**Background**

Builders of small machines need a stock gear to drive a rack or another gear from a motor or gearbox shaft. They fit it themselves, often late in the build, and move it along the shaft until it lines up. The product is a spur gear with a hub, sold ready to fit. We expect to sell 3,000 a year.

The maker is a gear-cutting shop that runs many sizes in small batches. It cannot pay for dies or moulds that serve one size only.

**Goals**

- Move a rack at least 125 mm per turn.
- Carry 8 N m steady, and 4 N m when reversing, at up to 1,500 rpm.
- Run 10,000 hours on brushed-on gear grease, indoors.
- Be fitted, shifted and removed with ordinary hand tools, without machining by the customer beyond a flat on the shaft.
- Once fitted, have nothing standing out from the hub that could catch clothing or cables.
- Keep free of rust for six months in a bag on a dry shelf.
- Cost less than 15 US dollars to make.

**Constraints**

- Mating gears and racks follow the ISO 53 basic rack: module 2, pressure angle 20 degrees, faces 20 mm wide, teeth hardened to about 50 HRC.
- Shafts are 10 mm h6. Some are plain round and some have one flat, up to 1 mm deep. None has a keyway. The end of the gear may rest against a shaft shoulder.
- The gear must fit a space 55 mm in diameter and 40 mm long.
- Mass under 400 g, to limit the inertia on small motors.

The designer's answer:

**What the numbers ask for**

The rack, the shaft and the space are fixed. The open questions are the tooth count, the grip on a shaft without a keyway, and a tooth surface that lasts against hardened mates.

- Pitch diameter is 2 mm times the tooth count. Rack travel of 125 mm needs 125 / (π × 2) = 19.9, so at least 20 teeth.
- The 55 mm space allows 25 teeth, as the outside diameter is 2 × (25 + 2) = 54 mm.
- At 8 N m and 1,500 rpm the gear passes about 1.25 kW.

**Decisions**

1. **22 teeth, set by the bar.** The outside diameter is 48 mm, which cleans up from 50 mm bar. With 23 teeth it is 50 mm, which leaves nothing to turn off, so the next bar size is needed and more of it becomes chips. With 20 teeth the gear just meets the travel, but the tooth force rises from 364 to 400 N and the root circle shrinks to 35 mm, which takes room from the hub. With 22 teeth the pitch diameter is 44 mm, the root diameter 39 mm and the travel 138.2 mm a turn. The count is also above the 17 below which a 20 degree hob undercuts the teeth.

2. **Teeth 20 mm wide, matching the mates.**
   - Tangential force is 2 × 8,000 / 44 = 364 N. The separating force is 364 × tan 20° = 132 N.
   - Root stress is 364 / (20 × 2 × 0.33) = 28 MPa, with 0.33 as the form factor.
   - Flank pressure against an equal gear is 190 × 2.49 × √(364 × 2 / (20 × 44)) = 430 MPa.
   - Each tooth is thinned by 0.1 mm, to 3.04 mm at the pitch circle. This leaves room for grease, run-out and movement in hardening.
   - The roots have 0.8 mm fillets, and the tips are chamfered 1 mm at both ends.

3. **Grip by two radial set screws, 90 degrees apart.** A key is ruled out by the shafts. An M5 screw tightened to 4 N m presses with about 5.7 kN at a friction of 0.15.
   - One screw: the point and the far wall together hold 0.15 × 5 mm × (5.7 + 5.7) kN = 8.6 N m, which is hardly more than the load.
   - Two opposite screws: they press against each other through the shaft, so the sum is again 8.6 N m and the shaft is not pulled against the bore.
   - Two screws at 90 degrees: the far wall carries their resultant of 8.1 kN. The grip is 0.15 × 5 × (5.7 + 5.7 + 8.1) = 14.6 N m, and the shaft is held from three sides.

   That is 1.8 times the working torque. It is enough for a static load but too little for a moving load held by friction alone, where I want a factor of 4. For the full 8 N m the first screw must sit on a shaft flat, which then holds by shape.

4. **Screws in the hub, clear of the teeth.** Without using the hub, the gear could be 20 mm long, but a 5 mm hole does not fit a tooth gap that is 3.24 mm wide at the pitch circle. The screws therefore go through the hub, 27 mm from the back face.

5. **Hub 36 mm across and 14 mm high.**
   - It lies 1.5 mm a side inside the root circle, so the hob can run out over it.
   - The wall from bore to hub surface is 13 mm. A stock 12 mm screw sits about flush with its point 1 mm short of the bore, so the gear slides on as delivered. Tightened on a round shaft, the screw sinks 1 mm. A 16 mm screw would stand 3 mm proud.
   - The height leaves 4.5 mm between each screw hole, below its countersink, and the hub's end face, and gives the chuck something to grip.
   - The foot has a 0.6 mm fillet, which stays below the hob's path.

6. **One solid body of C45 steel.** Acetal would be light and quiet, but the screw threads would see about 5,700 / (π × 4.5 × 10) = 40 MPa in shear all the time. The plastic would creep and the grip would go. Case-hardening steel gives harder teeth, but needs a long furnace cycle and masking of the threads. C45 is cheap as bar and hardens by induction where needed. At about 320 g the mass limit is met without a thinned web, which saves a turning cut.

7. **Only the teeth are hardened.** The 430 MPa leaves out load peaks and uneven contact, so it does not show that soft teeth would last. Wear against mates at 50 HRC demands hardening in any case. The coil heats the rim outside 37 mm diameter, so hub, threads and bore stay soft. Teeth this small harden right through, which the low root stress of 28 MPa allows.

**Making 3,000 a year without a die**

A forging die or sintering tool would serve this size only, so the gear is cut from bar.

- **Blank:** a sawn slug is turned in two chuckings. Back face, outside diameter and bore are cut in the same one, so that they run true together. The bore is reamed to 9.95 mm.
- **Teeth:** hobbed, located on bore and back face. The pitch line runs at 3.5 m/s, for which I accept unground teeth.
- **Screw holes:** drilled, countersunk and tapped M5 in an indexing jig, before hardening.
- **Edges:** tooth ends are wire-brushed. Tumbling would nick the flanks.
- **Hardening:** induction, water quench, then temper to about 50 HRC.
- **Bore:** honed to 10 H7 after hardening, which removes 0.025 mm a side. It is open at both ends for the hone, with 0.7 mm chamfers.
- **Finish:** washed and oiled. A coat would build up in the bore and threads.

**Bought parts**

- Two set screws, ISO 4029 M5 x 12, cup point, class 45H, blackened, with a 2.5 mm hexagon socket.

**From bench to shaft**

1. Wash the gear, blow out the threads, gauge bore and threads.
2. Run in the first screw until flush, then the second.
3. Oil, bag with the fitting instructions, and label with both ratings: 8 N m steady or 4 N m reversing on a flat, 3.6 N m on a round shaft.
4. The customer slides the gear on, lines up the teeth, tightens the screw over the flat to 4 N m, then the other likewise. For more than 3.6 N m on a plain shaft, the instructions call for a flat first: tighten one screw lightly to mark the place, take the gear off, and file there 0.5 to 1 mm deep. At 0.5 mm the flat is already 4.4 mm wide, enough for the 2.5 mm cup. If the gear is shifted later, the flat must be filed further along.

**Check against the brief**

The flat that plain shafts need for the full load is filed by the customer, as the fitting instructions call for; a shaft left round may carry only the 3.6 N m below. The model that follows shows the gear and its screws without a shaft.

| Target | Verdict |
|---|---|
| Rack travel 125 mm a turn | Met: 138.2 mm |
| 8 N m steady, 4 N m reversing, shaft with a flat | To be tested; I estimate that the gear starts to rock at about 21 N m |
| The same on a plain round shaft | Missed as long as the shaft stays round: 14.6 / 4 gives about 3.6 N m. For the full load the customer must file a flat under the first screw, up to 1 mm deep, which the brief allows but which costs some work late in the build; the line above then applies |
| 1,500 rpm | To be tested, for noise and run-out after hardening |
| 10,000 hours on grease | To be tested |
| Hand tools only | To be tested: a 2.5 mm hex key works both screws, but burrs raised by the cup points may bind in the bore when the gear is shifted or removed, so the bore needs the grooves named under the trade-offs |
| Nothing standing out once fitted | Met: screws sink 1 mm on a round shaft, up to 2 mm on a flat |
| Six months without rust | To be tested; it rests on the oil film |
| Module 2, 20 degrees, 20 mm face | Met |
| 10 h6 shaft | Met: H7 bore |
| End against a shaft shoulder | Not shown: the 0.7 mm bore chamfers clear a shoulder fillet of up to 0.7 mm radius, but the buyer has yet to give the fillet, and the run-out of the back face must be measured after hardening |
| 55 mm diameter, 40 mm length | Met: 48 and 34 mm |
| Under 400 g | Met: about 320 g |
| Under 15 dollars | Not costed; served by 50 mm bar, one solid body, no dedicated die, unground teeth and stock screws. Bar, machine time, hardening and screws must be priced before release |

**Trade-offs I accept**

- The screws limit the torque well before the teeth do. The label therefore gives the lower rating for shafts left round.
- Cup points mark the shaft. The second screw always bears on the round, where its burr lies inside the bore and a file cannot reach it until the gear has moved. This one stays open: to let the burrs pass, the bore needs a shallow lengthwise groove in line with each screw, which is not in the model yet.
- The back face stays as turned after hardening, so any movement there remains. If it tilts the gear against a shoulder, the soft part of the face must be turned again after hardening.

design.py (build123d, millimetres) builds the pieces and their assembly, and ends with product, the parts list, where each made piece names the folder of its shop programs. Its other words: bodies: what moves as one, the first standing still; joints: a tree, each at 0 in the pose drawn; stops: copies that meet at the end of a range; order: each copy with the way it comes from, and how far; show: about six seconds of the product at work; stands: false if it is held, hung or bolted down; mounted: what a wall, door or bench holds; comes_out: pulls right out; spins: how it spins; part_of: the larger machine; yearly: how many are made in a year; spec: the ratings, loads, sizes and flows of such a product.

FILE: design.py
"""Spur gear with hub and two set screws: module 2, 22 teeth, 10 mm bore."""
from math import acos, cos, pi, radians, sin, sqrt, tan

from build123d import *


# Teeth: ISO 53 basic rack, ISO 54 module; they mesh with any gear or rack of module 2
MODULE = 2
TEETH = 22
PRESSURE_ANGLE = 20
BACKLASH = 0.1  # taken off each tooth's thickness
FACE_WIDTH = 20
TIP_CHAMFER = 1
ROOT_FILLET = 0.4 * MODULE
PITCH_D = MODULE * TEETH
TIP_D = PITCH_D + 2 * MODULE
ROOT_D = PITCH_D - 2.5 * MODULE
BASE_D = PITCH_D * cos(radians(PRESSURE_ANGLE))

# Hub: under the root circle, so that the hob runs out over it
HUB_D = 36
HUB_HEIGHT = 14
HUB_CHAMFER = 0.8
HUB_FILLET = 0.6
LENGTH = FACE_WIDTH + HUB_HEIGHT

# Bore: ISO 286 H7, for a 10 h6 shaft
BORE_D = 10
BORE_CHAMFER = 0.7  # at both mouths

# Set screws: ISO 4029, shipped flush with the hub, in ISO 261 threads M5-6H that open into the bore
SCREW_D = 5
SCREW_PITCH = 0.8
SCREW_CHAMFER = 0.5
SCREW_LENGTH = 12
CUP_D = 2.5  # cup point
CUP_ANGLE = 120
SOCKET_AF = 2.5
SOCKET_DEPTH = 3
COUNTERSINK_D = 5.5
SCREW_Z = FACE_WIDTH + HUB_HEIGHT / 2
SCREW_ANGLES = (-135, -45)
TO_SHAFT = (HUB_D - BORE_D) / 2 - SCREW_LENGTH  # travel until the cup meets a round shaft; a flat takes up to 1 more
TO_FAR_WALL = HUB_D / 2 - SCREW_LENGTH + sqrt(BORE_D ** 2 - CUP_D ** 2) / 2  # travel across the empty bore

# The mouth of each tapped hole, with z pointing out of the hub
SCREW_SEATS = [Rot(0, 0, a) * Pos(HUB_D / 2, 0, SCREW_Z) * Rot(0, 90, 0) for a in SCREW_ANGLES]


def involute(angle):
    return tan(angle) - angle


def flank_point(r):
    """The flank at radius r, beside a tooth gap that lies along +x."""
    half_gap = (pi * MODULE / 2 + BACKLASH) / PITCH_D - involute(radians(PRESSURE_ANGLE))
    angle = half_gap + involute(acos(BASE_D / 2 / r))
    return Vector(r * cos(angle), r * sin(angle))


def make_gear():
    with BuildPart() as gear:
        # Turned blank
        with BuildSketch(Plane.XZ) as section:
            Polygon((BORE_D / 2, 0), (TIP_D / 2, 0), (TIP_D / 2, FACE_WIDTH), (HUB_D / 2, FACE_WIDTH),
                    (HUB_D / 2, LENGTH), (BORE_D / 2, LENGTH), align=None)
            bore, (foot, rim), tips = (g.sort_by(Axis.Y) for g in section.vertices().group_by(Axis.X))
            chamfer(bore, BORE_CHAMFER)
            chamfer(rim, HUB_CHAMFER)
            chamfer(tips, TIP_CHAMFER)
            fillet(foot, HUB_FILLET)
        revolve(axis=Axis.Z)

        # Tooth gaps: involute from the base circle outward, radial below it
        with BuildSketch(mode=Mode.PRIVATE) as gap:
            with BuildLine():
                rise = (TIP_D + MODULE - BASE_D) / 2
                flank = [flank_point(BASE_D / 2 + rise * (i / 8) ** 2) for i in range(9)]
                root, mouth = flank[0] * ROOT_D / BASE_D, flank[-1]
                Line(root, flank[0])
                Spline(flank)
                Line(mouth, (mouth.X, 0))
                mirror(about=Plane.XZ)
                RadiusArc(root, (root.X, -root.Y), ROOT_D / 2)
            make_face()
            fillet(gap.vertices().group_by(Axis.X)[0], ROOT_FILLET)
        with BuildSketch():
            with PolarLocations(0, TEETH, start_angle=-90 + 180 / TEETH):
                add(gap.sketch)
        extrude(amount=FACE_WIDTH, mode=Mode.SUBTRACT)

        # Tapped holes
        with Locations(*SCREW_SEATS):
            CounterSinkHole(SCREW_D / 2, COUNTERSINK_D / 2, depth=HUB_D / 2, counter_sink_angle=90)
    return gear.part


def make_set_screw():
    cup_depth = CUP_D / 2 / tan(radians(CUP_ANGLE / 2))
    with BuildPart() as screw:
        with BuildSketch(Plane.XZ):
            Polygon((0, 0), (0, cup_depth - SCREW_LENGTH), (CUP_D / 2, -SCREW_LENGTH),
                    (SCREW_D / 2, (SCREW_D - CUP_D) / 2 - SCREW_LENGTH), (SCREW_D / 2, -SCREW_CHAMFER),
                    (SCREW_D / 2 - SCREW_CHAMFER, 0), align=None)
        revolve(axis=Axis.Z)
        with BuildSketch():
            RegularPolygon(SOCKET_AF / 2, 6, major_radius=False)
        extrude(amount=-SOCKET_DEPTH, mode=Mode.SUBTRACT)
    return screw.part


if __name__ == "__main__":
    set_screw = make_set_screw()
    assembly = Compound(children=[
        Location() * make_gear(),  # Gear-1
        *[seat * set_screw for seat in SCREW_SEATS],  # Set screw
    ])

# Tightened to 4 N m, the screws slip on a plain round shaft at about 15 N m, which is margin for a static TORQUE;
# to run at it, the first screw is seated on a flat of the shaft.
TORQUE = 8  # N m in steady running
SCREWS = [(n, seat.position, Plane(seat).z_dir) for n, seat in enumerate(SCREW_SEATS, 1)]
OUT, TIGHT, END = (360 * mm / SCREW_PITCH for mm in (-SCREW_LENGTH, TO_SHAFT, TO_FAR_WALL))  # degrees of the key

product = {
    "name": "Spur gear with hub",
    "yearly": 3000,
    "part_of": "gear or rack drive",
    "pieces": {
        "Gear": {"folder": "gear", "material": "steel C45", "finish": "steel"},
        "Set screw": {"bought": f"ISO4029 M{SCREW_D}x{SCREW_LENGTH} cup point set screw, 45H",
                      "material": "alloy steel 42CrMo4", "finish": "blackened steel", "grams": 1.6,
                      "threads": [{"male": True, "d": SCREW_D, "pitch": SCREW_PITCH,
                                   "from": [0, 0, 0], "to": [0, 0, -SCREW_LENGTH]}]},
    },
    "bodies": {"gear": ["Gear-1"], **{f"screw {n}": [f"Set screw-{n}"] for n, _, _ in SCREWS}},
    "joints": [{"name": f"lock {n}", "type": "screw", "on": "gear", "moves": f"screw {n}", "at": at, "axis": -out,
                "pitch": SCREW_PITCH, "range": [OUT, END], "comes_out": True} for n, at, out in SCREWS],
    # At work the machine's shaft carries the gear by its bore, and the whole product turns with it
    "stands": False,
    "mounted": ["Gear-1"],
    "spins": {"axis": [0, 0, 1], "at": [0, 0, 0]},
    "stops": [{"joint": f"lock {n}", "at": END, "between": [f"Set screw-{n}", "Gear-1"]} for n, _, _ in SCREWS],
    "order": [{"put": ["Gear-1"]},
              *[{"put": [f"Set screw-{n}"], "from": out, "travel": SCREW_LENGTH + 1} for n, _, out in SCREWS]],
    "show": [{"move": {"lock 1": TIGHT}, "seconds": 1},
             {"move": {"lock 2": TIGHT}, "seconds": 1},
             {"move": {"spin": 720}, "seconds": 4, "steady": True}],
    "spec": {"size": [TIP_D, TIP_D, LENGTH], "grams": 320,
             "mates": [["Gear-1", f"gear module {MODULE}"], ["Gear-1", f"bore {BORE_D} H7"]],
             "loads": [{"on": "Gear-1", "newtons": round(2000 * TORQUE / PITCH_D), "way": [1, 0, 0],
                        "at": [0, -PITCH_D / 2, FACE_WIDTH / 2]}]},
}
